Miners working where firedamp may gather need a portable flame lamp that lights the workplace and also shows the gas. The lamp is a miner's safety lamp burning benzine. The miner carries it, hangs it up or fixes it to a timber prop. To test for gas he lowers the flame, holds it there and watches its colour.

He must be able to set the flame, put it out and relight it in the hand, without opening the lamp. The flame must never reach the mine air, even if one layer of the barrier where air enters or leaves is torn. Fuel must not run out if the lamp falls over.

The lamp room opens, cleans, fills and closes every lamp after each shift, and wants no consumable for closing it. Nobody underground may be able to open it with bare hands or a pocket tool. Lamp men look over the closed lamps for damage before they go down. The pit is wet and dirty, and the lamps get knocked.

| Need | Target or limit |
|---|---|
| Yearly number | 8,000 |
| Height, without the carrying hook | 310 mm at most |
| Width, without the carrying hook | 105 mm at most |
| Mass without fuel | 1.8 kg at most |
| Burning time per filling | 10 h at least |
| Any passage between flame and mine air | 0.6 mm wide at most |
| Relights per loading | 25 at least, with 20 N at most |
| Turning effort to set the flame | 0.2 N m at most |
| Pull on the hook, lamp hanging | 150 N without yielding |
| Vapour pressure in the tank | 0.2 bar, tight |
| Closing by hand | 3 N m at most |
| Hand torque resisted by the lock | 10 N m |
| Fall onto rock | 1 m, flame space stays closed |

# The design

**What the pit asks of the lamp**

The flame space needs air, light and two controls, and each is a possible way out for flame. I therefore count passages first. The load cases are a 150 N pull on the hook, 0.2 bar in the tank, 10 N m of hand torque on the closed lamp, and a fall.

**Keeping the flame in**

1. **Air through two gauzes above the glass.** Feeding air below the glass would help the flame, but adds a second ring of openings to guard. Here air sinks from the lower part of the gauzes and exhaust leaves through their upper part. One gauze would fail the torn-layer rule, so there are two, 87 and 94.5 mm high. With 28 meshes an inch and 0.4 mm wire, each opening is 25.4/28 − 0.4 = 0.51 mm.

2. **An open cage, still without its steel bonnet.** A bonnet shields the gauze from draughts, but hides damage from the lamp men. Five 5 mm pillars guard the glass and five 5.5 mm pillars guard the gauze, under a domed roof 84.5 mm across. The price is less protection in fast air. Before release the lamp therefore needs a steel bonnet that only the lamp men can open, to see the gauze, and that still lets the flame draw.

3. **One clamped stack.** Glass holder, gasket, glass, gasket, two gauze flanges with their foot rings, and a wave spring lie between the deck's collar and the cage's middle ring. The flanges are 57.6 mm across and the middle ring's bore is 52 mm, so neither gauze can be lifted out of the closed lamp. The glass is 60 mm across and 60 mm high, with a 4.5 mm wall.

4. **A spring in the stack.** A rigid stack would put its whole height scatter on the glass. The wave spring closes from 3.2 to 1.6 mm and presses with 135 N. With friction of 0.2 at radii near 34 and 28 mm, closing takes 135 × 0.2 × 62 mm = 1.7 N m.

**Keeping the fuel in**

5. **Cotton wadding in a soldered steel tank.** Loose liquid would need less room, but runs out when the lamp tips. The wadding is 27 mm deep and 82 mm across, about 140 cm³. That has room for 75 g of benzine, or 107 cm³ at 0.7 g/cm³. Over 10 h the flame may use 7.5 g an hour.

6. **Both controls pass through the tank in sealed tubes.** No moving piece enters the fuel. The clearance on diameter is 0.24 mm round the wick screw and 0.34 mm round the igniter rod. The recessed bottom keeps knob and rod off the floor.

**Setting, snuffing and relighting from below**

7. **The wick stands still and a sleeve moves.** Racking the wick would need a spindle in the fuel space. Instead an M4 screw beside the wick tube lifts a lug and sleeve by 0.7 mm a turn, to set a test flame. The sleeve travels 9 mm: at the bottom it bares 3.5 mm of wick, at the top it stands 5.5 mm above it. A curved washer pushes with 17 N and holds the setting. Its friction torque is 17 × 0.2 × (3.3 + 2.4) mm = 19 N mm.

8. **A pellet strip fires beside the wick.** Electric relighting would tie the miner to a supply. Pulling a rod under the lamp drags sprung claws 16 mm down the strip, while a toothed rack holds it. A tight coil 14 mm across on a 3 mm pin holds about π × (7² − 1.6²) / 0.3 = 486 mm of strip, or 30 strokes. At rest the rod ends 2 mm above the floor, so the lamp must be lifted to strike.

**A lock for the lamp room only**

9. **A sprung bolt drawn by an electromagnet.** A lead seal is used up at each opening, and a key can be copied. The bolt enters ratchet notches in the deck by 1.5 mm. It meets them only in the last 2 mm of closing, one turn of the M70 × 2 thread, about where the stack is first touched. Its spring gives 0.8 N at rest and 1.7 N where the bolt lets go. The bolt works behind a flush brass cap, which lets the field through. A strong pocket magnet may beat 0.8 N too, so before release the bolt needs a stiffer spring and the lamp room a stronger opener, both sized by trials with such magnets.

10. **The bolt's nose is 3 mm thick.** A torque of 10 N m at 32.8 mm radius gives 305 N. With a 2.45 mm lever and a section modulus of 2.65 mm³, bending is about 280 MPa; tempered 42CrMo4 yields at about 900 MPa.

**Hanging and spiking**

11. **Hook and spike are one 5.5 mm rod.** The load line passes about 30 mm from the back of the bend: 150 × 30 / 16.3 mm³ = 276 MPa, or about 300 MPa with direct pull and curvature. Cold drawn S355 yields at 520 MPa. The hook swings in an eye that swivels in the roof. Whether the 11 mm spike holds the lamp in a prop must be tried; if it works loose, it must be longer.

**Making 8,000 a year**

- Tank shell, bottom and roof: pressed DC01 steel. The volume pays for dies; holes follow drawing, and bends stay generous.
- Igniter well, glass holder and foot rings: drawn 0.46 mm C260 brass, one thickness throughout.
- Deck: hot-stamped CW617N brass, then turned, milled and drilled; it needs draft and machining stock.
- Screw ring: turned from thick S235 tube, with thread relief.
- Middle ring, igniter cover and wick lug: blanked; the lug's close holes are drilled.
- Pillars and wick screw: cold headed, with any threads rolled; they need shoulders and riveting tails.
- Igniter case: sintered, with its rack and pin along the pressing direction.
- Scratcher: blanked and formed spring steel.
- Eye: forged. Hook: bent, pointed and closed through the eye.
- Guides, sleeve, knob, plug, rod, bolt and cap: turned. Wick tube: sawn. Leather washer: die cut.
- Lock spring: coiled stainless wire.
- Tank, cage, eye and hook are painted; brass near the flame is mostly blackened.

**Bought**

Glass, mineral-fibre gaskets, gauze baskets, wick, wadding, igniter strip, wave spring, curved washer, cover rivet and standard washers.

**Putting it together**

1. Silver-solder the igniter guide into its well. Solder wick tube, screw guide and well into the deck, then deck into shell.
2. Solder in the bottom, at its skirt and round both guides; leak-test.
3. Thread the wick and pack the wadding through the filler.
4. Silver-solder lug to sleeve, run in the screw and rivet its stop washer. Drop them in; add curved washer and knob from below.
5. Rivet the scratcher to its rod, load the igniter case, rivet on its cover and drop it into the well.
6. Fill, drain off free fuel and fit the plug.
7. Screw the lower pillars into the ring and rivet up the cage; add hook and lock.
8. Crimp each gauze to its foot ring. Stack holder, glass, gaskets, gauzes and wave spring; screw the cage down until it seats.

**Check against the brief**

| Target | Verdict |
|---|---|
| 8,000 a year | The processes suit it; cycle times and die costs are still to be worked out |
| Height | Met: 278 of 310 mm, to the top of the eye |
| Width | Met: 91 of 105 mm, at the foot |
| Mass | To be weighed with the bonnet: designed for 1.5 kg, piece sum nearer 1.6 kg without it, which leaves it 0.2 kg |
| 10 h burning | To be tested |
| Passages of 0.6 mm | Met on size: 0.51 mm at the gauze; flame-tightness to be tested |
| Flame never reaches the mine air | Missed in fast air, where the open gauze guards less; the bonnet's air openings and its lock are still to be worked out |
| 25 relights at 20 N | About 30 strokes if the coil is wound tight, pellets not counted (above 0.36 mm a turn it holds fewer than 25 and must grow), force about 8 N by estimate; count, force and lighting to be tested |
| Flame setting | Met: about 0.02 of 0.2 N m |
| 150 N on the hook | Met: 300 of 520 MPa in the hook, the most stressed piece |
| 0.2 bar | Strength met: 0.75 × 0.02 × 41² / 0.91² = 30 MPa in the flat bottom, where DC01 yields at 140 MPa; every tank is leak-tested, but the plug's leather washer has yet to prove tight |
| Closing | Met by estimate: 1.7 of 3 N m; to be tested |
| 10 N m on the lock | Bolt met; denting of the brass notch to be tested; if the bolt rides out, the notches need steel inserts |
| No opening underground with a pocket tool | Missed: a strong pocket magnet may draw the bolt against 0.8 N; spring and opener are still to be sized together |
| 1 m fall | To be tested |
| No fuel runs out when tipped | Open until a full lamp is laid on its side; if it weeps, the 7 to 11 mm above the wadding must take more cotton |
| Light and gas testing | Brightness, and a steady low flame that shows the gas, are to be proved by burning trials |
| Wet and dirt | Not shown: the gauze is unpainted and grit can reach screw, rod and bolt; a soiling trial must show whether the gauze needs plating and the moving parts wipers |

The model still lacks the steel bonnet, the stiffer bolt spring and the stronger opener.

Weak spots that remain:

- The glass is a single barrier. If the fall breaks it, it needs a thicker wall or more pillars.
- The steel ring draws off much of the opener's flux. I estimate 2 N of pull at first against the present 0.8 N spring, with a pointed pole. The stiffer spring needs more; that the opener can draw it and a pocket magnet cannot is to be confirmed on the first lamp.
- That the sleeve snuffs the flame is unproved. It must be tried on a hot lamp before release; if vapour burns on at its mouth, the screw must lift it higher.
- The safe air speed must come from certified testing, with the bonnet on, before the lamp goes near gas.

design.py (build123d, millimetres) builds the pieces and their assembly, and ends with product, the parts list, where each made piece names the folder of its shop programs. Its other words: bodies: what moves as one, the first standing still; joins: how the copies of a body hold; joints: a tree, each at 0 in the pose drawn; after: joints that move first; holds_by: the pair that keeps a setting, or hand, or load; lifted: off the floor for this move; flexible: thin and springy; stops: copies that meet at the end of a range; couples: gears, screws, belts and cables; springs: their two ends; order: each copy with the way it comes from, and how far; show: about six seconds of the product at work; comes_out: pulls right out; slack: loose by nature, but captive; in_place: wound, tied or threaded where it sits; yearly: how many are made in a year; spec: the ratings, loads, sizes and flows of such a product. Part 1 of 2:

FILE: design.py
"""Benzine miner's flame safety lamp with double gauze, strip igniter and magnetic lock."""
from math import asin, atan2, cos, degrees, hypot, pi, radians, sin, sqrt, tan

from build123d import *


# Outlines are rows of (radius, height) or (radius, height, corner radius).
UP = (Align.CENTER, Align.CENTER, Align.MIN)
DOWN = (Align.CENTER, Align.CENTER, Align.MAX)
SOLDER = 0.05  # gap of a soldered lap
BRASS_T, BRASS_R = 0.46, 1  # sheet and inside radius of the thin brass pressings

# Tank
TANK_R, TANK_H, TANK_T, DRAW_R = 42, 51, 0.91, 3
FOOT_R, FOOT_H, FLARE_H, FLARE_R = 45.5, 3, 7.5, 8
BOTTOM_Z, BOTTOM_RIM = 15, 0.3  # the recess keeps knob and igniter rod off the floor
WADDING_TOP = 43
SHELL = [(0, TANK_H), (TANK_R, TANK_H, DRAW_R), (TANK_R, FLARE_H, FLARE_R), (FOOT_R, FOOT_H, DRAW_R), (FOOT_R, 0)]
LINING = TANK_T + SOLDER  # the bottom's skirt lies in the flare and doubles the foot
FLARE_DROP = LINING * tan(atan2(FOOT_R - TANK_R, FLARE_H - FOOT_H) / 2)
BOTTOM = [(0, BOTTOM_Z + TANK_T), (TANK_R - LINING, BOTTOM_Z + TANK_T, DRAW_R), (TANK_R - LINING, FLARE_H - FLARE_DROP, FLARE_R + LINING),
          (FOOT_R - LINING, FOOT_H - FLARE_DROP, DRAW_R - LINING), (FOOT_R - LINING, BOTTOM_RIM)]

# Deck, from its seat on the shell
CAGE_THREAD, CAGE_PITCH, THREAD_H = 70, 2, 10  # M70 x 2
SPIGOT_R, SPIGOT_H, HOLLOW_R, WEB_Z, FLOOR_H = 30.5, 7.5, 28, 3, 10
BAND_R, STOP_H = 33.5, 12.5  # the cage is screwed down until it seats on the notched band
COLLAR_R, COLLAR_H, RECESS_R = 30.4, 16, 23.5
RECESS_EDGE = BRASS_R + 0.5  # the recess's mouth is rounded clear of the glass holder's bend
NOTCHES, NOTCH_ROOT, NOTCH_FACE, NOTCH_R, NOTCH_L = 10, 30.5, 1.7, 1.6, 15
FLOOR_Z = TANK_H + FLOOR_H
DECK_OUTSIDE = [(SPIGOT_R - 0.5, -SPIGOT_H), (SPIGOT_R, 0.5 - SPIGOT_H), (SPIGOT_R, 0), (BAND_R + 0.2, 0), (CAGE_THREAD / 2, 1.3),
                (CAGE_THREAD / 2, THREAD_H - 1.5), (BAND_R, THREAD_H), (BAND_R, STOP_H - 0.2), (BAND_R - 0.2, STOP_H),
                (COLLAR_R, STOP_H, 0.4), (COLLAR_R, COLLAR_H - 0.3), (COLLAR_R - 0.3, COLLAR_H)]

# Filler, M12 x 1, sunk in a seat that centres its washer
FILLER_THREAD, FINE_PITCH, FILLER_DEPTH, FILLER_AT, FILLER_ANGLE, FILLER_SEAT, FILLER_SINK = 12, 1, 7, 14.5, 235, 15.5, 2.3
PLUG_R, PLUG_H, PLUG_EDGE, LEATHER_T, LEATHER_SET = 7.5, 2.5, 0.5, 1, 0.85
KEY_HOLE, KEY_DEPTH, PLUG_KEY_R = 2.5, 2.5, 3.5  # for a pin spanner
RELIEF_W, RELIEF_DEPTH = 1.5, 0.7

# Burner: the wick stands still; a sleeve slides down to bare it, and up past its tip to snuff it
WICK_TOP, WICK_BARE, SLEEVE_TRAVEL = 80, 3.5, 9
SLEEVE_R, SLEEVE_EDGE = 5.5, 0.8
SLEEVE_H, SLEEVE_BORE, SLEEVE_FOOT = 15, 8.2, 1
WICK_D, WICK = 7, [(52, 180, 90, 8), (25, 0, 0, 0)]  # round wick, 7 mm, squeezed in its tube; its tail lies in the wadding
WICK_TUBE_D, WICK_TUBE_WALL, WICK_TUBE_HOLE, WICK_TUBE_SEAT = 7.938, 1, 8, 6
WICK_TUBE_H = WICK_TOP - WICK_BARE - FLOOR_Z + WICK_TUBE_SEAT

# Guide tubes, shouldered at the top and soldered at both ends, so that no moving piece enters the fuel
GUIDE_D, GUIDE_SPIGOT, GUIDE_HOLE, GUIDE_PROUD = 7.938, 6.8, 8.3, 1.5
GUIDE_FOOT = BOTTOM_Z - GUIDE_PROUD

# The sleeve's M4 screw; the lug stops on its collar and under a washer that is riveted on its tip
SCREW_D, SCREW_PITCH, SCREW_OFFSET, SCREW_ANGLE = 4, 0.7, 11, -35
SCREW_COLLAR_R, SCREW_COLLAR_H, SCREW_TIP_R, SCREW_HEAD_R, SCREW_HEAD_H = 2.8, 1.5, 1.3, 1.9, 0.7
STOP_R, STOP_BORE_R, STOP_T = 3, 1.35, 0.5  # ISO 7089 M2.5
SCREW_BLANK_R = (SCREW_D - 0.65 * SCREW_PITCH) / 2
LUG_T, LUG_R, LUG_END_R, LUG_BORE = 4.76, 6.4, 3.2, 10
LUG_SINK, LUG_SINK_DEPTH = 4.2, 1  # the lug is drilled clear of the thread's run-out over the collar
LUG_Z = FLOOR_Z + SCREW_COLLAR_H + WICK_BARE
SCREW_END = SCREW_COLLAR_H + SLEEVE_TRAVEL + LUG_T
SLEEVE = [(LUG_BORE / 2 - SOLDER, 0), (LUG_BORE / 2 - SOLDER, SLEEVE_FOOT + LUG_T), (SLEEVE_R, SLEEVE_FOOT + LUG_T), (SLEEVE_R, SLEEVE_H - SLEEVE_EDGE), (SLEEVE_R - SLEEVE_EDGE, SLEEVE_H)]
SHANK_R, KNURL_R = 1.95, 1.79
SCREW_GUIDE = (1.9, TANK_H + WEB_Z - GUIDE_FOOT, FLOOR_H - WEB_Z)  # wall, length below the shoulder and above it
DRAG_R, DRAG_BORE_R, DRAG_T, WASHER_GAP = 4.5, 2.15, 0.2, 0.6  # curved spring washer over the knob
KNOB_R, KNOB_H, KNOB_RIM, KNOB_HUB_R, KNOB_BORE = 9, 6, 3.5, 4.5, 3.5
KNOB_Z = GUIDE_FOOT - WASHER_GAP - KNOB_H
KNOB = [(KNOB_HUB_R, KNOB_H), (KNOB_HUB_R, KNOB_RIM), (KNOB_R - 0.4, KNOB_RIM), (KNOB_R, KNOB_RIM - 0.4), (KNOB_R, 0.4), (KNOB_R - 0.4, 0)]

# Igniter, from its rod's axis at the deck's floor; the strip comes out right beside the wick
# With the glass holder off it lifts out whole, rod and all, and its cover swings aside on the rivet for a new strip.
IGNITER_X, IGNITER_Y, STROKE = -7.5, 10.2, 16
CASE_WALL, CHANNEL, CASE_TOP, CASE_FLOOR, CASE_SILL, SILL_SLOT = 1.5, 5.6, 16, -18, 2, 5.3
BACK_X, CHIMNEY_X, STRIP_X, STRIP_T, STRIP_W, STRIP_PROUD = -5, 11, 7, 0.3, 5, 1
COIL_X, COIL_Z, POCKET_R, COIL_PIN_R = 14, -10, 8, 1.5
TEETH, TOOTH_PITCH, TOOTH_H, TOOTH_LAND = 8, 2.5, 0.8, 0.3
EAR_X, EAR_H = -10.3, 1.5  # it lies on the deck, under the glass holder's lip
CASE_END = COIL_X + POCKET_R + CASE_WALL
CASE = [(BACK_X - CASE_WALL, CASE_FLOOR - CASE_SILL, 1), (CASE_END, CASE_FLOOR - CASE_SILL, 7), (CASE_END, COIL_Z + 6, 7), (CHIMNEY_X, CASE_TOP, 1), (BACK_X - CASE_WALL, CASE_TOP, 0.5)]
WELL_L, WELL_W, WELL_H, WELL_DEPTH, WELL_AT = 38.4, 10, 19, 23, (IGNITER_X + 8.5, IGNITER_Y)  # its rim stops on a step in the deck's slot
ROD_GUIDE = (1.3, FLOOR_Z - WELL_DEPTH - GUIDE_FOOT, 2)
LEAF_T, LEAF_R, LEAF_BASE, LEAF_L, LEAF_PRELOAD = 0.46, 1.9, 4, 12.2, 6
HEEL_PRESS = 0.2  # the back tongue is drawn so far into the wall on which it presses
CLAW_ANGLE, CLAWS, HEEL_ANGLE, HEEL_L = 75, 3, 30, 1.5  # the claws stand nearly square to the strip, and bite both ways
CLAW_GAP = [(0, 0.7), (-0.8, 0.3), (-0.8, -0.3), (0, -0.7)]
ROD_Z = FLOOR_Z + CASE_FLOOR + STROKE
ROD_R, ROD_FOOT, ROD_HOLE, ROD_HEAD_R, ROD_HEAD_H = 2.5, 2, 2.2, 1.6, 0.8
GROOVES, GROOVE_W, GROOVE_PITCH, GROOVE_R = 4, 1.5, 2.5, 1.8  # the rod's end is its grip
BOSS_R, PIVOT_D, PIVOT_HOLE, PIVOT_HEAD_R, PIVOT_HEAD_H = 3, 2, 2.1, 1.75, 1.2  # the boss stops the rod and takes the cover's rivet
PIVOT = (0, CASE_FLOOR + STROKE + LEAF_T + ROD_HEAD_H + BOSS_R)

# Screw ring, from its lower edge
RING_Z, RING_R, RING_H, LIP_R, LIP_H, RING_BORE_R = 49, 44.25, 20, 34.75, 3.5, 32
SKIRT_R, SKIRT_H, CHAMBER_R, CHAMBER_W, LEAD_IN = TANK_R + 0.6, 3, CAGE_THREAD / 2 + 0.2, 4.15, 0.4
CEILING = TANK_H + STOP_H - RING_Z
CHAMBER_Z = CEILING - CHAMBER_W
RING_OUTSIDE = [(RING_BORE_R, RING_H + LIP_H, 0.8), (LIP_R, RING_H + LIP_H, 1.5), (LIP_R, RING_H, 0.6), (RING_R, RING_H, 2), (RING_R, 0, 0.8)]

# Lock, along its radius, sunk flush in the back of the ring; its bolt meets the notches only once the glass is clamped
LOCK_ANGLE, LOCK_Z, LOCK_SEAT, LOCK_TRAVEL = 126, 63, 36.8, 1.9
NOSE_HOLE, NOSE_R, NOSE_L, BOLT_R, BOLT_L = 3.175, 1.5, 4.8, 3, 4.5
SHIM_R, SHIM_BORE_R, SHIM_T = 3.5, 1.6, 0.5  # ISO 7089 M3 in brass: under the magnet the bolt would cling to a steel seat
LOCK_PILOT, LOCK_HOLE, LOCK_CAP_R, LOCK_CAP_BORE, LOCK_CAP_END = 7.8, 8, 4.025, 6.2, 0.8
SPRING_D, SPRING_WIRE, SPRING_BORE, SPRING_SEAT = 4.2, 0.35, 4.5, 1
LOCK_ROOM = BOLT_L + LOCK_TRAVEL
BOLT = [(NOSE_R - 0.3, -NOSE_L), (NOSE_R, 0.3 - NOSE_L), (NOSE_R, 0), (BOLT_R, 0), (BOLT_R, BOLT_L)]
LOCK_CAP = [(LOCK_CAP_R - 0.3, 0), (LOCK_CAP_R, 1.2), (LOCK_CAP_R, LOCK_ROOM + LOCK_CAP_END)]

# Glass and gauzes, stacked on the collar
GLASS_R, GLASS_WALL, GLASS_H = 30, 4.5, 60
GASKET_SET = 1.3  # 1.5 thick when free; drawn as the expansion ring squeezes it, by 13 %
CUP_R, HOLDER_H, BAND_H = 31.2, 7, 10.5
PILOT_R, PILOT_H, HOLDER_BORE_R = RECESS_R - 0.15, 4.2, 20.7  # the holder's pilot centres it in the collar; the flame path under it is 8 long
WAVE_R, WAVE_BORE_R, WAVE_T, WAVE_H, WAVES = 30, 26.2, 0.8, 1.6, 3
MESH, GAUZE_WIRE, FOLD_H, FOLD_OUT = 25.4 / 28, 0.4, 6, 1  # 28 meshes an inch
OUTER_GAUZE = (24.2, 20.3, 94.5)  # radius at foot and top, height
INNER_GAUZE = (21, 16.5, 87)
HEM_H, HEM_T, FLANGE_R = 5, 2 * GAUZE_WIRE, 28.8  # each gauze ends in a doubled flange, which the cage clamps under its foot ring
NECK_OUT, SEAM_R, SEAM_LIP_R, SEAM_BEND = 1.2, 29.9, 26.5, 0.85  # the inner ring's rim is folded under that flange
GLASS_BORE_R = GLASS_R - GLASS_WALL
HOLDER_Z = TANK_H + COLLAR_H
GLASS_Z = HOLDER_Z + BRASS_T + GASKET_SET
FOOT_TOP = HEM_T + BRASS_T
INNER_Z = GLASS_Z + GLASS_H + GASKET_SET + BRASS_T
OUTER_Z = INNER_Z + FOOT_TOP
WAVE_Z = OUTER_Z + FOOT_TOP
HOLDER = [(0, -PILOT_H), (PILOT_R, -PILOT_H, BRASS_R + BRASS_T), (PILOT_R, 0, BRASS_R), (CUP_R, 0, BRASS_R + BRASS_T), (CUP_R, HOLDER_H)]

# Cage
PILLARS, LOWER_D, UPPER_D, LOWER_ANGLE, UPPER_ANGLE = 5, 5, 5.5, 90, 270
LOWER_AT, UPPER_AT, UPPER_TOP_AT = 38, 37, 33.5
RIVET_HOLE, CONE_UP = 3.8, 1  # the upper pillars seat with a cone, so far up in countersinks of the roof
STUD_D, STUD_PITCH, STUD_L, STUD_TAP_DEPTH = 4, 0.7, 6.5, 7.7  # the lower pillars screw into the ring, M4, clear of the cage's thread
STUD_BLANK_R = (STUD_D - 0.65 * STUD_PITCH) / 2
RIVET_R, RIVET_H, FLAT_RIVET_H = 2.7, 1.2, 0.7
MIDDLE_R, MIDDLE_BORE_R, MIDDLE_T, MIDDLE_EDGE = 43, 26, 3.04, 0.4  # its rim is as round as tumbling leaves it
MIDDLE_Z = WAVE_Z + WAVE_H
UPPER_Z = MIDDLE_Z + MIDDLE_T
ROOF_Z, ROOF_R, DOME_R, ROOF_T, ROOF_EDGE = 256, 42.25, 131, 2.28, 0.5

# Eye and hook
EYE_R, EYE_UP, ROD_D, EYE_COLLAR_R, EYE_COLLAR_H = 8, 11, 5.5, 4.2, 1.5
EYE_HOLE, EYE_SHANK_R, EYE_SHANK_L, EYE_TENON_R, EYE_HEAD_R, EYE_HEAD_H = 6.3, 3, 2.7, 2.6, 3.8, 1.5
WASHER_R, WASHER_BORE_R, WASHER_T = 5, 2.65, 1  # ISO 7089 M5
SPIKE_L, SPIKE_TIP_R = 11, 0.6
# The hook from its spike, as (straight, turn about the rod, bend, radius)
HOOK = [(SPIKE_L, 0, 42, 10), (3, 180, 40, 10), (17.5, 180, 130, 30), (0, 0, 60, 24), (24, 180, 52, 20), (32, 0, 0, 0)]
LOOP = [(0, -115, 60, 7), (0, 180, 160, 8), (0, 0, 135, 8), (1.5, 0, 0, 0)]
HOOK_AT, HOOK_SWING, HOOK_DROOP = (-21.2, 2.5, 260.7), -16, -22.5  # end of its shank, as it lies on the roof


def line(rows, close=False):
    """A run of straights with rounded corners."""
    radii = [row[2] if len(row) > 2 else 0 for row in rows]
    with BuildLine() as run:
        FilletPolyline([row[:2] for row in rows], radius=radii if close else radii[1:-1], close=close)
    return run.wire()


def section(rows):
    """The half section of a round piece, standing in XZ."""
    return Plane.XZ * Face(line(rows, close=True))


def sheet(rows, thickness, side=Side.RIGHT):
    """The section of a sheet that lies along these rows, standing in XZ."""
    return Plane.XZ * Face(line(rows).offset_2d(thickness, side=side))


def stub(thread, length):
    """Rows of a fine thread under a shoulder, with its relief and chamfer."""
    r, root = thread / 2, thread / 2 - RELIEF_DEPTH
    return [(root, 0), (root, -RELIEF_W), (r, -RELIEF_W), (r, RELIEF_DEPTH - length), (root, -length)]


def tube(outside, inside, height):
    with BuildPart() as part:
        with BuildSketch():
            Circle(outside)
            Circle(inside, mode=Mode.SUBTRACT)
        extrude(amount=height)
    return part.part


def polar(radius, angle):
    return radius * cos(radians(angle)), radius * sin(radians(angle))


GUIDES = [polar(SCREW_OFFSET, SCREW_ANGLE), (IGNITER_X, IGNITER_Y)]
FILLER = polar(FILLER_AT, FILLER_ANGLE)
STUDS = [polar(LOWER_AT, LOWER_ANGLE - LOCK_ANGLE + 360 * k / PILLARS) for k in range(PILLARS)]
LOCK = Rot(0, 0, LOCK_ANGLE) * Pos(LOCK_SEAT, 0, LOCK_Z) * Rot(0, 90, 0)


def make_shell():
    with BuildPart() as part:
        revolve(sheet(SHELL, TANK_T), Axis.Z)
        with Locations((0, 0, TANK_H)):
            Hole(SPIGOT_R + SOLDER, TANK_T)
    return part.part


def make_bottom():
    with BuildPart() as part:
        revolve(sheet(BOTTOM, TANK_T), Axis.Z)
        with Locations(*GUIDES):
            Hole(GUIDE_HOLE / 2)
    return part.part


def make_deck():
    inside = [(RECESS_R, COLLAR_H, RECESS_EDGE), (RECESS_R, FLOOR_H, 0.4), (0, FLOOR_H), (0, WEB_Z), (HOLLOW_R, WEB_Z, 0.4), (HOLLOW_R, -SPIGOT_H)]
    with BuildPart() as part:
        revolve(section(DECK_OUTSIDE + inside), Axis.Z)
        with Locations((0, 0, FLOOR_H)):
            CounterBoreHole(WICK_D / 2, WICK_TUBE_HOLE / 2, WICK_TUBE_SEAT)
        with Locations((*FILLER, FLOOR_H)):
            CounterBoreHole(FILLER_THREAD / 2, FILLER_SEAT / 2, FILLER_SINK, FLOOR_H)
        with Locations(GUIDES[0]):
            Hole(GUIDE_SPIGOT / 2 + SOLDER)
        for inset, height in ((-SOLDER, FLOOR_H - WELL_DEPTH + WELL_H), (BRASS_T, FLOOR_H)):
            with BuildSketch():
                with Locations(WELL_AT):
                    SlotOverall(WELL_L - 2 * inset, WELL_W - 2 * inset)
            extrude(amount=height, mode=Mode.SUBTRACT)
        with BuildSketch(Plane.XY.offset(THREAD_H)):  # ratchet notches: a ramp to close, a steep face against opening
            with PolarLocations(NOTCH_ROOT, NOTCHES, LOCK_ANGLE):
                add(Face(line([(0, NOTCH_FACE, NOTCH_R), (0, -NOTCH_L), (NOTCH_L, -NOTCH_L), (NOTCH_L, NOTCH_FACE)], close=True)))
        extrude(amount=COLLAR_H, dir=(0, 0, 1), mode=Mode.SUBTRACT)
    return part.part


def well_body(inset, height):
    """The igniter well, solid, so far inside its outer skin."""
    with BuildPart() as part:
        with BuildSketch(Plane.XY.offset(inset)):
            SlotOverall(WELL_L - 2 * inset, WELL_W - 2 * inset)
        extrude(amount=height - inset)
        fillet(part.edges().group_by(Axis.Z)[0], BRASS_R + BRASS_T - inset)
    return part.part


def make_well():
    with BuildPart() as part:
        add(well_body(0, WELL_H))
        add(well_body(BRASS_T, WELL_H), mode=Mode.SUBTRACT)
        with Locations((IGNITER_X - WELL_AT[0], IGNITER_Y - WELL_AT[1])):
            Hole(GUIDE_SPIGOT / 2 + SOLDER)
    return part.part


def guide_rows(above):
    return [(GUIDE_SPIGOT / 2 - 0.2, above), (GUIDE_SPIGOT / 2, above - 0.2), (GUIDE_SPIGOT / 2, 0), (GUIDE_D / 2, 0)]


def guide(wall, below, above):
    with BuildPart() as part:
        revolve(section([(0, above), *guide_rows(above), (GUIDE_D / 2, 0.4 - below), (GUIDE_D / 2 - 0.4, -below), (0, -below)]), Axis.Z)
        Hole(GUIDE_D / 2 - wall)
    return part.part


def make_guide_tube():
    return guide(*SCREW_GUIDE)


def make_igniter_guide():
    return guide(*ROD_GUIDE)


def make_wadding():
    floor = BOTTOM_Z + TANK_T
    with BuildPart() as part:
        Cylinder(TANK_R - TANK_T, WADDING_TOP - floor, align=UP)
        with Locations(*GUIDES):
            Hole(GUIDE_D / 2)
        with Locations((0, 0, WICK_TOP - floor)):
            add(make_wick(), mode=Mode.SUBTRACT)
        with Locations((*WELL_AT, FLOOR_Z - WELL_DEPTH - floor)):
            add(well_body(0, WELL_H), mode=Mode.SUBTRACT)
    return part.part


def make_wick_sleeve():
    with BuildPart() as part:
        revolve(section([(0, 0), *SLEEVE, (0, SLEEVE_H)]), Axis.Z)
        Hole(SLEEVE_BORE / 2)
    return part.part


def make_filler_plug():
    with BuildPart() as part:
        head = [(0, PLUG_H), (PLUG_R - PLUG_EDGE, PLUG_H), (PLUG_R, PLUG_H - PLUG_EDGE), (PLUG_R, 0)]
        revolve(section([*head, *stub(FILLER_THREAD, FILLER_DEPTH), (0, -FILLER_DEPTH)]), Axis.Z)
        with Locations((0, 0, PLUG_H)):
            with PolarLocations(PLUG_KEY_R, 2):
                Hole(KEY_HOLE / 2, KEY_DEPTH)
    return part.part


def make_plug_washer():
    return tube(PLUG_R, FILLER_THREAD / 2, LEATHER_T)


def make_wick():
    with BuildPart() as part:
        with BuildSketch():
            Circle(WICK_D / 2)
        sweep(path=bent(WICK)[0])
    return part.part


def make_wick_tube():
    return tube(WICK_TUBE_D / 2, WICK_TUBE_D / 2 - WICK_TUBE_WALL, WICK_TUBE_H)


def lug_outline():
    """Two arcs, round the sleeve and round the screw, and their tangents."""
    lean = degrees(asin((LUG_R - LUG_END_R) / SCREW_OFFSET))
    with BuildSketch() as sketch:
        with BuildLine():
            big = CenterArc((0, 0), LUG_R, -lean, 180 + 2 * lean)
            small = CenterArc((0, -SCREW_OFFSET), LUG_END_R, 180 + lean, 180 - 2 * lean)
            Line(big @ 1, small @ 0)
            Line(small @ 1, big @ 0)
        make_face()
    return sketch.sketch

def make_wick_lug():
    with BuildPart() as part:
        extrude(lug_outline(), LUG_T)
        Hole(LUG_BORE / 2)
        with Locations(Pos(0, -SCREW_OFFSET) * Rot(180, 0, 0)):
            CounterBoreHole(SCREW_D / 2, LUG_SINK / 2, LUG_SINK_DEPTH)
    return part.part

def wick_screw_rows(thread_r):
    """From the knurl for the knob up to the end of the thread; the collar's underside is at 0."""
    shoulder, end = KNOB_Z + KNOB_H - FLOOR_Z, KNOB_Z + 0.5 - FLOOR_Z
    return [(0, end), (KNURL_R - 0.3, end), (KNURL_R, end + 0.5), (KNURL_R, shoulder), (SHANK_R, shoulder + 0.3), (SHANK_R, 0), (SCREW_COLLAR_R, 0, 0.3),
            (SCREW_COLLAR_R, SCREW_COLLAR_H, 0.3), (SCREW_BLANK_R, SCREW_COLLAR_H), (SCREW_BLANK_R, SCREW_COLLAR_H + SCREW_PITCH), (thread_r, SCREW_COLLAR_H + SCREW_PITCH + 0.2),
            (thread_r, SCREW_END), (SCREW_TIP_R, SCREW_END)]


def make_wick_screw():
    under = SCREW_END + STOP_T
    head = [(SCREW_TIP_R, under), (SCREW_HEAD_R, under), (SCREW_HEAD_R, under + SCREW_HEAD_H, 0.6), (0, under + SCREW_HEAD_H)]
    with BuildPart() as part:
        revolve(section(wick_screw_rows(SCREW_D / 2) + head), Axis.Z)
    return part.part


def make_wick_knob():
    with BuildPart() as part:  # the rim is knurled
        revolve(section([(0, KNOB_H), *KNOB, (0, 0)]), Axis.Z)
        Hole(KNOB_BORE / 2)
    return part.part


def case_room():
    """Channel, rack, coil pocket and rod slot of the igniter case, around the coil pin and the boss."""
    tips, end, roof = STRIP_X + STRIP_T, COIL_X + POCKET_R, COIL_Z + POCKET_R
    rack = []
    for k in range(TEETH):  # the steep faces look up and hold the strip against the pull
        z = CASE_TOP - (TEETH - 1 - k) * TOOTH_PITCH
        rack += [(tips + TOOTH_H, max(z - TOOTH_PITCH, roof)), (tips, z - TOOTH_LAND), (tips, z)]
    rows = [(BACK_X, CASE_TOP), (BACK_X, CASE_FLOOR, 0.5), (end, CASE_FLOOR, POCKET_R - 1), (end, roof, POCKET_R - 1), *rack]
    with BuildSketch() as sketch:
        add(Face(line(rows, close=True)))
        with Locations((COIL_X, COIL_Z)):
            Circle(COIL_PIN_R, mode=Mode.SUBTRACT)
        with Locations(PIVOT):
            Circle(BOSS_R, mode=Mode.SUBTRACT)
        with Locations((0, CASE_FLOOR - CASE_SILL / 2)):
            Rectangle(SILL_SLOT, CASE_SILL)
    return sketch.sketch


def case_outline():
    left = BACK_X - CASE_WALL
    return Face(line([*CASE, (left, EAR_H, 0.3), (EAR_X, EAR_H, 0.5), (EAR_X, 0, 0.5), (left, 0, 0.3)], close=True))


COVER_FACE = Plane.XZ.offset(CHANNEL / 2)
PIVOT_GRIP = BRASS_T + CHANNEL + CASE_WALL


def make_igniter_case():
    with BuildPart() as part:
        extrude(COVER_FACE * case_outline(), CHANNEL + CASE_WALL, dir=(0, 1, 0))
        extrude(COVER_FACE * case_room(), CHANNEL, dir=(0, 1, 0), mode=Mode.SUBTRACT)
        with Locations(COVER_FACE * Pos(*PIVOT)):
            Hole(PIVOT_HOLE / 2)
    return part.part


def make_igniter_cover():
    with BuildPart() as part:
        with BuildSketch():
            add(Face(line(CASE, close=True)))
            with Locations(PIVOT):
                Circle(PIVOT_HOLE / 2, mode=Mode.SUBTRACT)
        extrude(amount=BRASS_T, dir=(0, 0, 1))
    return part.part


def make_cover_rivet():
    head = lambda z, way: [(PIVOT_D / 2, z), (PIVOT_HEAD_R, z), (PIVOT_HEAD_R, z + way * PIVOT_HEAD_H, 1.1), (0, z + way * PIVOT_HEAD_H)]
    with BuildPart() as part:
        revolve(section(head(0, 1)[::-1] + head(-PIVOT_GRIP, -1)), Axis.Z)
    return part.part


def make_igniter_strip():
    with BuildPart() as part:
        with BuildSketch(Plane.XZ):
            with Locations((COIL_X, COIL_Z)):
                Circle(COIL_X - STRIP_X)
                Circle(COIL_PIN_R + 0.1, mode=Mode.SUBTRACT)
            with Locations((STRIP_X, COIL_Z)):
                Rectangle(STRIP_T, CASE_TOP + STRIP_PROUD - COIL_Z, align=Align.MIN)
        extrude(amount=STRIP_W / 2, both=True)
    return part.part


def leaf_sizes():
    """Lean of the back tongue and length of the claw, with which they reach wall and strip."""
    side = LEAF_BASE / 2 + LEAF_R + LEAF_T
    lean = degrees(asin((HEEL_PRESS - BACK_X - side) / LEAF_L))
    claw = (STRIP_X - side - LEAF_R * (1 - cos(radians(CLAW_ANGLE)))) / sin(radians(CLAW_ANGLE))
    return lean, claw


def make_scratcher():
    lean, claw = leaf_sizes()
    with BuildPart() as part:
        with BuildSketch(Plane.XZ):
            with BuildLine():
                base = Line((-LEAF_BASE / 2, 0), (LEAF_BASE / 2, 0))
                bend = JernArc(base @ 1, (1, 0), LEAF_R + LEAF_T, 90)
                tongue = PolarLine(bend @ 1, LEAF_L, 90)
                bend = JernArc(tongue @ 1, tongue % 1, LEAF_R, -CLAW_ANGLE)
                tip = PolarLine(bend @ 1, claw, 90 - CLAW_ANGLE)
                bend = JernArc(base @ 0, (-1, 0), LEAF_R + LEAF_T, lean - 90)
                tongue = PolarLine(bend @ 1, LEAF_L, 90 + lean)
                bend = JernArc(tongue @ 1, tongue % 1, LEAF_R + LEAF_T, -HEEL_ANGLE)
                PolarLine(bend @ 1, HEEL_L, 90 + lean - HEEL_ANGLE)
                offset(amount=LEAF_T, side=Side.LEFT)
            make_face()
        extrude(amount=STRIP_W / 2, both=True)
        Hole(ROD_HOLE / 2)
        with BuildSketch(Plane(((tip @ 1).X, 0, (tip @ 1).Y)).rotated((0, CLAW_ANGLE - 90, 0))):  # gaps between the claws
            with GridLocations(0, STRIP_W / CLAWS, 1, CLAWS - 1):
                Polygon(*CLAW_GAP, align=None)
        extrude(amount=LEAF_T, both=True, mode=Mode.SUBTRACT)
    return part.part


ROD_END = ROD_FOOT - ROD_Z
GROOVE_TOPS = [ROD_END + 0.5 + (k + 1) * GROOVE_PITCH for k in range(GROOVES)]


def rod_with(tail):
    grooves = [row for z in GROOVE_TOPS for row in ((ROD_R, z - GROOVE_W), (GROOVE_R, z - GROOVE_W), (GROOVE_R, z), (ROD_R, z))]
    with BuildPart() as part:
        revolve(section([(0, ROD_END), (ROD_R - 0.5, ROD_END), (ROD_R, ROD_END + 0.5), *grooves, (ROD_R, 0), *tail]), Axis.Z)
    return part.part


def make_igniter_rod():
    top = LEAF_T + ROD_HEAD_H
    return rod_with([(ROD_HOLE / 2, 0), (ROD_HOLE / 2, LEAF_T), (ROD_HEAD_R, LEAF_T), (ROD_HEAD_R, top, 0.6), (0, top)])


def make_glass_holder():
    with BuildPart() as part:
        revolve(sheet(HOLDER, BRASS_T, Side.LEFT), Axis.Z)
        Hole(HOLDER_BORE_R)
    return part.part


def make_gasket():
    return tube(GLASS_R, GLASS_BORE_R, GASKET_SET)


def make_glass():
    return tube(GLASS_R, GLASS_BORE_R, GLASS_H)


def neck_rows(gauze):
    """Outer skin of a foot ring's neck, whose turned-in edge is crimped on the gauze's hem; the flange's underside is at 0."""
    return [(0, HEM_H), (gauze[0] + NECK_OUT, HEM_H, BRASS_R + BRASS_T), (gauze[0] + NECK_OUT, FOOT_TOP, BRASS_R)]


INNER_RING = [*neck_rows(INNER_GAUZE), (SEAM_R, FOOT_TOP, SEAM_BEND), (SEAM_R, -BRASS_T, SEAM_BEND), (SEAM_LIP_R, -BRASS_T)]
OUTER_RING = [*neck_rows(OUTER_GAUZE), (CUP_R, FOOT_TOP, BRASS_R + BRASS_T), (CUP_R, FOOT_TOP - BAND_H)]


def foot_ring(rows, gauze):
    with BuildPart() as part:
        revolve(sheet(rows, BRASS_T), Axis.Z)
        Hole(gauze[0])
    return part.part


def make_inner_foot_ring():
    return foot_ring(INNER_RING, INNER_GAUZE)


def make_outer_foot_ring():
    return foot_ring(OUTER_RING, OUTER_GAUZE)


def gauze(foot, top, height, every=1):
    """A woven basket: hoops and ribs, a woven lid, the flanged hem at its foot and the fold round its top."""
    w, fold = GAUZE_WIRE, height - FOLD_H
    wire = Face(Wire.make_polygon([(-w / 2, -w / 2), (w / 2, 0), (-w / 2, w / 2)]))
    radius = lambda z: foot + (top - foot) * (z - HEM_H) / (fold - HEM_H) - w / 2
    hoops = [Solid.revolve(Plane.XZ * Pos(radius(z), z) * wire, 360, Axis.Z) for k in range(every, int((fold - HEM_H) / MESH), every) for z in [HEM_H + k * MESH]]
    rib = Solid.extrude(Pos(foot - 1.5 * w, 0, HEM_H) * Rectangle(w, w).face(), (top - foot, 0, fold - HEM_H))
    ribs = [place * rib for place in PolarLocations(0, round(pi * (foot + top) / MESH))]
    lid_r = top - 2 * w
    chords = [(k * MESH, sqrt(lid_r**2 - (k * MESH) ** 2)) for k in range(-int((lid_r - w) / MESH), int((lid_r - w) / MESH) + 1)]
    lid = [Rot(0, 0, 90 * layer) * Solid.make_box(w, 2 * half, w, Plane((x - w / 2, -half, height - (2 + layer) * w))) for layer in (0, 1) for x, half in chords]
    seam = [(lid_r, fold), (top + FOLD_OUT, fold, 0.9), (top + FOLD_OUT / 2, height, 1.1), (lid_r, height)]
    hem = sheet([(foot, HEM_H), (foot, HEM_T, BRASS_R + BRASS_T), (FLANGE_R, HEM_T)], HEM_T)
    return Compound([Solid.revolve(hem, 360, Axis.Z), *hoops, *ribs, *lid, Solid.revolve(section(seam), 360, Axis.Z)])


def make_outer_gauze():
    return gauze(*OUTER_GAUZE)


def make_inner_gauze():
    return gauze(*INNER_GAUZE, every=12)  # the same weave; only some of its hoops are drawn


def wave(outside, inside, thickness, height, waves):
    """A wave spring washer as it is squeezed."""
    rise, steps = height - thickness, 12 * waves
    rims = [Edge.make_spline([Vector(*polar(r, 360 * k / steps), rise * (1 - cos(radians(30 * k))) / 2) for k in range(steps)], periodic=True) for r in (inside, outside)]
    with BuildPart() as part:
        add(Solid.extrude(Face.make_surface_from_curves(*rims), (0, 0, thickness)))
    return part.part


def make_screw_ring():
    bore = CAGE_THREAD / 2
    inside = [(SKIRT_R, 0), (SKIRT_R, SKIRT_H, 0.4), (bore, SKIRT_H), (bore, CHAMBER_Z), (CHAMBER_R, CHAMBER_Z), (CHAMBER_R, CEILING),
              (RING_BORE_R + LEAD_IN, CEILING), (RING_BORE_R, CEILING + LEAD_IN)]
    with BuildPart() as part:
        revolve(section(RING_OUTSIDE + inside), Axis.Z)
        with Locations(*[(*at, RING_H) for at in STUDS]):
            Hole(STUD_D / 2, STUD_TAP_DEPTH + 1.2)
        with Locations(Pos(RING_R, 0, LOCK_Z - RING_Z) * Rot(0, 90, 0)):
            CounterBoreHole(NOSE_HOLE / 2, LOCK_PILOT / 2, RING_R - LOCK_SEAT + SHIM_T, RING_R - RING_BORE_R + 1)
            Hole(LOCK_HOLE / 2, RING_R - LOCK_SEAT)
    return part.part


def make_lock_bolt():
    with BuildPart() as part:
        revolve(section([(0, -NOSE_L), *BOLT, (0, BOLT_L)]), Axis.Z)
        with Locations((0, 0, BOLT_L)):
            Hole(SPRING_BORE / 2, BOLT_L - SPRING_SEAT)
    return part.part


def make_lock_spring():
    return tube(SPRING_D / 2, SPRING_D / 2 - SPRING_WIRE, LOCK_ROOM - SPRING_SEAT)


def make_lock_cap():
    with BuildPart() as part:  # the press seat is knurled
        revolve(section([(0, 0), *LOCK_CAP, (0, LOCK_ROOM + LOCK_CAP_END)]), Axis.Z)
        Cylinder(LOCK_CAP_BORE / 2, LOCK_ROOM, align=UP, mode=Mode.SUBTRACT)
    return part.part


def rivet(grip, height):
    """Rows of a pillar's end, swollen in its hole and peened over; grip and height share their sign."""
    return [(RIVET_HOLE / 2, 0), (RIVET_HOLE / 2, grip), (RIVET_R, grip), (RIVET_R, grip + height, 0.8 * abs(height)), (0, grip + height)]


LOWER_L = MIDDLE_Z - RING_Z - RING_H


def stud_rows(thread_r):
    """Rows of a lower pillar, from its threaded foot to its upper shoulder."""
    return [(0, -STUD_L), (1.5, -STUD_L), (thread_r, 0.5 - STUD_L), (thread_r, -STUD_PITCH - 0.2), (STUD_BLANK_R, -STUD_PITCH), (STUD_BLANK_R, 0), (LOWER_D / 2, 0), (LOWER_D / 2, LOWER_L)]


def make_lower_pillar():
    with BuildPart() as part:
        revolve(section([*stud_rows(STUD_D / 2), (0, LOWER_L)]), Axis.Z)
        revolve(Pos(0, 0, LOWER_L) * section([(0, 0), *rivet(MIDDLE_T, FLAT_RIVET_H)]), Axis.Z)
    return part.part


def under_crown(depth, r):
    """Height, from the roof's crown, of the skin that lies so deep in the dome."""
    return sqrt((DOME_R - depth) ** 2 - r**2) - DOME_R


UPPER_RISE = ROOF_Z + under_crown(ROOF_T, UPPER_TOP_AT) - UPPER_Z
UPPER_LEAN = degrees(atan2(UPPER_AT - UPPER_TOP_AT, UPPER_RISE))
UPPER_L = hypot(UPPER_AT - UPPER_TOP_AT, UPPER_RISE)


CONE_TIP = under_crown(ROOF_T, UPPER_TOP_AT) + CONE_UP + RIVET_HOLE / 2  # point of the 90 degree seats, from the crown


def make_upper_pillar():
    """Along its own axis; its peened heads follow the middle ring and the slope of the roof."""
    ring = Rot(0, UPPER_LEAN, 0)
    hole = ring * Pos(UPPER_TOP_AT - UPPER_AT, 0, ROOF_Z - UPPER_Z)
    r, top, slope = RIVET_HOLE / 2, under_crown(0, UPPER_TOP_AT), degrees(asin(UPPER_TOP_AT / DOME_R))
    with BuildPart() as part:
        Cylinder(UPPER_D / 2, 2 * UPPER_L + 4 * ROOF_T)
        split(bisect_by=Plane(ring))
        add(Solid.revolve(section([(0, top + 0.5), (r, top + 0.5), (r, CONE_TIP - r), (UPPER_D, CONE_TIP - UPPER_D), (UPPER_D * 2, -2 * UPPER_L), (0, -2 * UPPER_L)]), 360, Axis.Z).moved(hole), mode=Mode.INTERSECT)
        add(Solid.revolve(section([(0, 0), *rivet(-MIDDLE_T, -RIVET_H)]), 360, Axis.Z).moved(ring))
        add(Solid.revolve(section([(0, 0), (RIVET_R + 0.5, 0), (RIVET_R + 0.5, RIVET_H, 1), (0, RIVET_H)]), 360, Axis.Z).moved(hole * Pos(0, 0, top) * Rot(0, slope, 0)))
    return part.part


def make_middle_ring():
    with BuildPart() as part:
        revolve(section([(MIDDLE_BORE_R, 0), (MIDDLE_R, 0, MIDDLE_EDGE), (MIDDLE_R, MIDDLE_T, MIDDLE_EDGE), (MIDDLE_BORE_R, MIDDLE_T)]), Axis.Z)
        with PolarLocations(LOWER_AT, PILLARS, LOWER_ANGLE):
            Hole(RIVET_HOLE / 2)
        with PolarLocations(UPPER_AT, PILLARS, UPPER_ANGLE):
            Hole(RIVET_HOLE / 2)
    return part.part


def roof_section(reach):
    angle = degrees(asin(reach / DOME_R))
    with BuildSketch(Plane.XZ) as sketch:
        with BuildLine():
            CenterArc((0, -DOME_R), DOME_R, 90, -angle)
            offset(amount=ROOF_T, side=Side.RIGHT)
        make_face()
    return sketch.sketch


def make_roof():
    with BuildPart() as part:
        revolve(roof_section(ROOF_R + ROOF_T), Axis.Z)
        Cylinder(ROOF_R, ROOF_R, mode=Mode.INTERSECT)
        fillet(part.edges().filter_by(GeomType.CIRCLE).filter_by(lambda edge: abs(edge.radius - ROOF_R) < 0.01), ROOF_EDGE)
        Hole(EYE_HOLE / 2)
        with PolarLocations(UPPER_TOP_AT, PILLARS, UPPER_ANGLE):
            Hole(RIVET_HOLE / 2)
            with Locations((0, 0, CONE_TIP)):
                Cone(UPPER_D, 0, UPPER_D, align=DOWN, mode=Mode.SUBTRACT)
    return part.part


def eye_with(shank):
    with BuildPart() as part:
        with Locations((0, 0, EYE_UP)):
            Torus(EYE_R, ROD_D / 2, rotation=(90, 0, 0))
        revolve(section([(0, EYE_UP - EYE_R), (EYE_COLLAR_R, EYE_COLLAR_H, 1), *shank]), Axis.Z)
    return part.part


EYE_SHANK = [(EYE_COLLAR_R, 0), (EYE_SHANK_R, 0), (EYE_SHANK_R, -EYE_SHANK_L), (EYE_TENON_R, -EYE_SHANK_L)]


def make_eye():
    under = -EYE_SHANK_L - WASHER_T
    return eye_with([*EYE_SHANK, (EYE_TENON_R, under), (EYE_HEAD_R, under), (EYE_HEAD_R, under - EYE_HEAD_H, 1.2), (0, under - EYE_HEAD_H)])


def bent(rows):
    """The centre line of a rod that starts downward at the origin, and the place where it ends."""
    at, edges = Location(), []
    for straight, turn, angle, radius in rows:
        if straight:
            edges.append(Edge.make_line(at.position, (at * Pos(0, 0, -straight)).position))
        at = at * Pos(0, 0, -straight) * Rot(0, 0, -turn)
        if angle:
            arc = [at * Pos(radius, 0, 0) * Rot(0, -angle * share, 0) * Pos(-radius, 0, 0) for share in (0, 0.5, 1)]
            edges.append(Edge.make_three_point_arc(*[place.position for place in arc]))
            at = arc[-1]
    return Wire(edges), at


def make_hook(loop=LOOP):
    path = bent(HOOK + loop)[0]
    with BuildPart() as part:
        with BuildSketch():
            Circle(ROD_D / 2)
        sweep(path=path)
        revolve(section([(SPIKE_TIP_R, 0), (ROD_D, 0), (ROD_D, -SPIKE_L), (ROD_D / 2, -SPIKE_L)]), Axis.Z, mode=Mode.SUBTRACT)
    return part.part


if __name__ == "__main__":
    gasket, lower, upper = make_gasket(), make_lower_pillar(), make_upper_pillar()
    igniter = Pos(IGNITER_X, IGNITER_Y, FLOOR_Z)
    hook_place = Pos(HOOK_AT) * Rot(0, 0, HOOK_SWING) * Rot(0, HOOK_DROOP - 90, 0) * Rot(0, 0, 180) * bent(HOOK)[1].inverse()
    assembly = Compound(children=[
        Location() * make_shell(),  # Tank shell-1
        Location() * make_bottom(),  # Tank bottom-1

        Pos(0, 0, TANK_H) * make_deck(),  # Deck-1
        Pos(*WELL_AT, FLOOR_Z - WELL_DEPTH) * make_well(),  # Igniter well-1

        Pos(*GUIDES[0], TANK_H + WEB_Z) * make_guide_tube(),  # Guide tube-1
        Pos(*GUIDES[1], FLOOR_Z - WELL_DEPTH) * make_igniter_guide(),  # Igniter guide-1
        Pos(0, 0, BOTTOM_Z + TANK_T) * make_wadding(),  # Wadding-1
        Pos(*FILLER, FLOOR_Z - FILLER_SINK) * make_plug_washer(),  # Plug washer-1
        Pos(*FILLER, FLOOR_Z - FILLER_SINK + LEATHER_SET) * make_filler_plug(),  # Filler plug-1
        Pos(0, 0, FLOOR_Z - WICK_TUBE_SEAT) * make_wick_tube(),  # Wick tube-1
        Pos(0, 0, WICK_TOP) * make_wick(),  # Wick-1
        Pos(0, 0, LUG_Z - SLEEVE_FOOT) * make_wick_sleeve(),  # Wick sleeve-1
        Pos(0, 0, LUG_Z) * Rot(0, 0, SCREW_ANGLE + 90) * make_wick_lug(),  # Wick lug-1
        Pos(*GUIDES[0], FLOOR_Z) * make_wick_screw(),  # Wick screw-1
        Pos(*GUIDES[0], FLOOR_Z + SCREW_END) * tube(STOP_R, STOP_BORE_R, STOP_T),  # Stop washer-1
        Pos(*GUIDES[0], GUIDE_FOOT - WASHER_GAP) * wave(DRAG_R, DRAG_BORE_R, DRAG_T, WASHER_GAP, 2),  # Wave washer-1
        Pos(*GUIDES[0], KNOB_Z) * make_wick_knob(),  # Wick knob-1
        igniter * make_igniter_case(),  # Igniter case-1
        igniter * COVER_FACE.location * make_igniter_cover(),  # Igniter cover-1
        igniter * COVER_FACE.location * Pos(*PIVOT, BRASS_T) * make_cover_rivet(),  # Cover rivet-1
        igniter * make_igniter_strip(),  # Igniter strip-1
        Pos(*GUIDES[1], ROD_Z) * make_scratcher(),  # Scratcher-1
        Pos(*GUIDES[1], ROD_Z) * make_igniter_rod(),  # Igniter rod-1
        Pos(0, 0, HOLDER_Z) * make_glass_holder(),  # Glass holder-1
        *[Pos(0, 0, z) * gasket for z in (GLASS_Z - GASKET_SET, GLASS_Z + GLASS_H)],  # Gasket
        Pos(0, 0, GLASS_Z) * make_glass(),  # Glass-1
        Pos(0, 0, INNER_Z) * make_inner_foot_ring(),  # Inner foot ring-1
        Pos(0, 0, INNER_Z) * make_inner_gauze(),  # Inner gauze-1
        Pos(0, 0, OUTER_Z) * make_outer_foot_ring(),  # Outer foot ring-1
        Pos(0, 0, OUTER_Z) * make_outer_gauze(),  # Outer gauze-1
        Pos(0, 0, WAVE_Z) * wave(WAVE_R, WAVE_BORE_R, WAVE_T, WAVE_H, WAVES),  # Expansion ring-1
        Pos(0, 0, RING_Z) * Rot(0, 0, LOCK_ANGLE) * make_screw_ring(),  # Screw ring-1
        LOCK * Pos(0, 0, -SHIM_T) * tube(SHIM_R, SHIM_BORE_R, SHIM_T),  # Lock shim-1
        LOCK * make_lock_bolt(),  # Lock bolt-1
        LOCK * Pos(0, 0, SPRING_SEAT) * make_lock_spring(),  # Lock spring-1
        LOCK * make_lock_cap(),  # Lock cap-1
        *[at * Pos(0, 0, RING_Z + RING_H) * lower for at in PolarLocations(LOWER_AT, PILLARS, LOWER_ANGLE)],  # Lower pillar
        Pos(0, 0, MIDDLE_Z) * make_middle_ring(),  # Middle ring-1
        *[at * Pos(0, 0, UPPER_Z) * Rot(0, -UPPER_LEAN, 0) * upper for at in PolarLocations(UPPER_AT, PILLARS, UPPER_ANGLE)],  # Upper pillar
        Pos(0, 0, ROOF_Z) * make_roof(),  # Roof-1
        Pos(0, 0, ROOF_Z) * make_eye(),  # Eye-1
        Pos(0, 0, ROOF_Z - EYE_SHANK_L - WASHER_T) * tube(WASHER_R, WASHER_BORE_R, WASHER_T),  # Eye washer-1
        hook_place * make_hook(),  # Hook-1
    ])


def made(folder, material, finish, **more):
    return {"folder": folder, "material": material, "finish": finish, **more}


def thread(male, d, pitch, start, end, at=(0, 0)):
    return {"male": male, "d": d, "pitch": pitch, "from": [*at, start], "to": [*at, end]}


def copies(name):
    return [f"{name}-{k + 1}" for k in range(PILLARS)]


def put(name, way, travel):
    return {"put": [name], "from": way, "travel": travel}


IRON, TANK, SOOT = "#42342f paint", "#483a28 paint", "blackened steel"
BRASS, DARK_BRASS, BLACK_BRASS = "brass", "#45423c brass", "#1e1d1b brass"
ABOVE, BELOW, FRONT, BEHIND = [0, 0, 1], [0, 0, -1], [0, -1, 0], [0, 1, 0]
OUTWARD = [*polar(1, LOCK_ANGLE), 0]
SLEEVE_RANGE = [-WICK_BARE, SLEEVE_TRAVEL - WICK_BARE]  # full flame, snuffed
KNOB_RANGE = [360 * z / SCREW_PITCH for z in SLEEVE_RANGE]

product = {
    "name": "Benzine miner's flame safety lamp",
    "yearly": 8000,
    "pieces": {
        "Tank shell": made("tank_shell", "steel DC01", TANK),
        "Tank bottom": made("tank_bottom", "steel DC01", TANK),
        "Deck": made("deck", "brass CW617N", DARK_BRASS, threads=[
            thread(True, CAGE_THREAD, CAGE_PITCH, 0, THREAD_H), thread(False, FILLER_THREAD, FINE_PITCH, WEB_Z, FLOOR_H - FILLER_SINK, FILLER)]),
        "Igniter well": made("igniter_well", "brass C260", BRASS),
        "Guide tube": made("guide_tube", "brass C260", BRASS),
        "Igniter guide": made("igniter_guide", "brass C260", BRASS),
        "Wadding": {"bought": "cotton wadding, loose sliver", "material": "felt", "finish": "white felt", "grams": 17},  # carded cotton
        "Plug washer": made("plug_washer", "leather", "brown leather"),
        "Filler plug": made("filler_plug", "brass C360", DARK_BRASS, threads=[thread(True, FILLER_THREAD, FINE_PITCH, -FILLER_DEPTH, -RELIEF_W)]),
        "Wick tube": made("wick_tube", "brass C260", DARK_BRASS),
        "Wick": {"bought": "round cotton wick 7 mm", "material": "felt", "finish": "grey felt", "grams": 1.5},  # braided cotton
        "Wick sleeve": made("wick_sleeve", "brass C360", DARK_BRASS),
        "Wick lug": made("wick_lug", "brass C260", DARK_BRASS, threads=[thread(False, SCREW_D, SCREW_PITCH, LUG_SINK_DEPTH, LUG_T, (0, -SCREW_OFFSET))]),
        "Wick screw": made("wick_screw", "brass C260", DARK_BRASS, set=True, threads=[thread(True, SCREW_D, SCREW_PITCH, SCREW_COLLAR_H, SCREW_END)]),
        "Stop washer": {"bought": "ISO7089 M2.5", "material": "brass", "finish": DARK_BRASS},
        "Wave washer": {"bought": "curved spring washer 9 x 4.3 x 0.2, free height 1, 17 N at 0.6", "material": "spring steel", "finish": SOOT, "flexible": True},
        "Wick knob": made("wick_knob", "brass C360", BRASS),
        "Igniter case": made("igniter_case", "sintered steel", SOOT),
        "Igniter cover": made("igniter_cover", "brass C260", DARK_BRASS),
        "Igniter strip": {"bought": "waxed igniter strip 5 mm, coil", "material": "fabric", "finish": "brown fabric", "grams": 1},  # drawn solid and at rest, without its turns and pellets
        "Cover rivet": {"bought": f"RIVET {PIVOT_D}x{PIVOT_GRIP:g}", "finish": DARK_BRASS},  # set friction-tight
        "Scratcher": made("scratcher", "spring steel", SOOT, flexible=True),
        "Igniter rod": made("igniter_rod", "stainless steel 304", "stainless steel", set=True),
        "Glass holder": made("glass_holder", "brass C260", BLACK_BRASS),
        "Gasket": {"bought": "lamp glass washer 60 x 51 x 1.5, mineral-fibre millboard for 1000 C", "material": "mineral fibre", "finish": "dark grey felt", "grams": 1},
        "Glass": {"bought": "borosilicate lamp glass 60 x 51 x 60, ends ground", "material": "glass", "finish": "clear", "grams": 105},
        "Inner foot ring": made("inner_foot_ring", "brass C260", BLACK_BRASS, set=True),
        "Inner gauze": {"bought": "woven wire gauze basket with flange, 28 mesh, 42 x 87", "material": "steel", "finish": SOOT, "grams": 31},
        "Outer foot ring": made("outer_foot_ring", "brass C260", BLACK_BRASS),
        "Outer gauze": {"bought": "woven wire gauze basket with flange, 28 mesh, 48 x 95", "material": "steel", "finish": "#42342f steel", "grams": 37},
        "Expansion ring": {"bought": "wave spring washer 60 x 52.4 x 0.8, 17-7 PH for 340 C, free height 3.2, 135 N at 1.6", "material": "stainless spring steel 301",
                           "finish": "stainless steel", "grams": 4.5, "flexible": True},
        "Screw ring": made("screw_ring", "mild steel S235", IRON, threads=[
            thread(False, CAGE_THREAD, CAGE_PITCH, SKIRT_H, CHAMBER_Z), *[thread(False, STUD_D, STUD_PITCH, RING_H - STUD_TAP_DEPTH, RING_H, at) for at in STUDS]]),
        "Lock shim": {"bought": "ISO7089 M3", "material": "brass", "finish": BRASS},
        "Lock bolt": made("lock_bolt", "alloy steel 42CrMo4", "zinc steel"),
        "Lock spring": made("lock_spring", "stainless steel 304", "stainless steel"),
        "Lock cap": made("lock_cap", "brass C360", BRASS),
        "Lower pillar": made("lower_pillar", "cold-heading steel C10C", IRON, set=True, threads=[thread(True, STUD_D, STUD_PITCH, -STUD_L, -STUD_PITCH)]),
        "Middle ring": made("middle_ring", "steel DC01", IRON),
        "Upper pillar": made("upper_pillar", "cold-heading steel C10C", IRON, set=True),
        "Roof": made("roof", "steel DC01", IRON),
        "Eye": made("eye", "mild steel S235", IRON, set=True),
        "Eye washer": {"bought": "ISO7089 M5"},
        "Hook": made("hook", "structural steel S355", IRON, set=True),  # cold drawn rod S355J2C+C, which yields at 520 MPa; 150 N takes 300
    },
    "bodies": {
        "tank": ["Tank shell-1"],
        "cage": ["Screw ring-1", *copies("Lower pillar"), "Middle ring-1", *copies("Upper pillar"), "Roof-1", "Lock shim-1", "Lock cap-1", "Lock spring-1"],
        "bolt": ["Lock bolt-1"],
        "eye": ["Eye-1", "Eye washer-1"],
        "hook": ["Hook-1"],
        "wick screw": ["Wick screw-1", "Stop washer-1", "Wick knob-1", "Wave washer-1"],
        "sleeve": ["Wick sleeve-1", "Wick lug-1"],
        "striker": ["Igniter rod-1", "Scratcher-1"],
    },
    "joins": [
        ["Igniter guide-1", "Igniter well-1", "solder"], ["Wick lug-1", "Wick sleeve-1", "solder"],  # these two with silver solder, the rest soft
        *[[piece, "Deck-1", "solder"] for piece in ("Wick tube-1", "Guide tube-1", "Igniter well-1", "Tank shell-1")],
        *[[piece, "Tank bottom-1", "solder"] for piece in ("Tank shell-1", "Guide tube-1", "Igniter guide-1")],
        ["Wick-1", "Wick tube-1", "press"], ["Wick knob-1", "Wick screw-1", "press"], ["Lock cap-1", "Screw ring-1", "press"],
        ["Inner gauze-1", "Inner foot ring-1", "crimp"], ["Outer gauze-1", "Outer foot ring-1", "crimp"],
        ["Igniter rod-1", "Scratcher-1", "stake"], ["Eye-1", "Eye washer-1", "stake"], ["Wick screw-1", "Stop washer-1", "stake"],
        ["Expansion ring-1", "Outer foot ring-1", "rests"],  # with the cage off, it lies round the neck
        *[[pillar, "Middle ring-1", "stake"] for pillar in copies("Lower pillar")],
        *[[pillar, plate, "stake"] for pillar in copies("Upper pillar") for plate in ("Middle ring-1", "Roof-1")],
    ],
    "joints": [
        {"name": "cage", "type": "screw", "on": "tank", "moves": "cage", "at": [0, 0, TANK_H], "axis": ABOVE, "pitch": CAGE_PITCH,
         "range": [0, 360 * (CHAMBER_Z - SKIRT_H) / CAGE_PITCH], "after": {"lock": LOCK_TRAVEL}, "comes_out": True},  # only opening needs the bolt drawn; closing clicks past it
        {"name": "lock", "type": "slide", "on": "cage", "moves": "bolt", "at": LOCK.position, "axis": OUTWARD, "range": [0, LOCK_TRAVEL]},  # drawn by the lamp room's magnet
        {"name": "swivel", "type": "hinge", "on": "cage", "moves": "eye", "at": [0, 0, ROOF_Z], "axis": ABOVE, "after": {"hook": 90}},
        {"name": "hook", "type": "hinge", "on": "eye", "moves": "hook", "at": [0, 0, ROOF_Z + EYE_UP], "axis": BEHIND, "slack": True},
        {"name": "knob", "type": "hinge", "on": "tank", "moves": "wick screw", "at": [*GUIDES[0], FLOOR_Z], "axis": BELOW, "range": KNOB_RANGE,
         "holds_by": ["Wave washer-1", "Guide tube-1"], "lifted": True},
        {"name": "sleeve", "type": "slide", "on": "tank", "moves": "sleeve", "at": [0, 0, LUG_Z], "axis": ABOVE, "range": SLEEVE_RANGE},
        {"name": "igniter", "type": "slide", "on": "tank", "moves": "striker", "at": [*GUIDES[1], FLOOR_Z - WELL_DEPTH], "axis": BELOW, "range": [0, STROKE],
         "holds_by": ["Scratcher-1", "Igniter case-1"], "lifted": True},
    ],
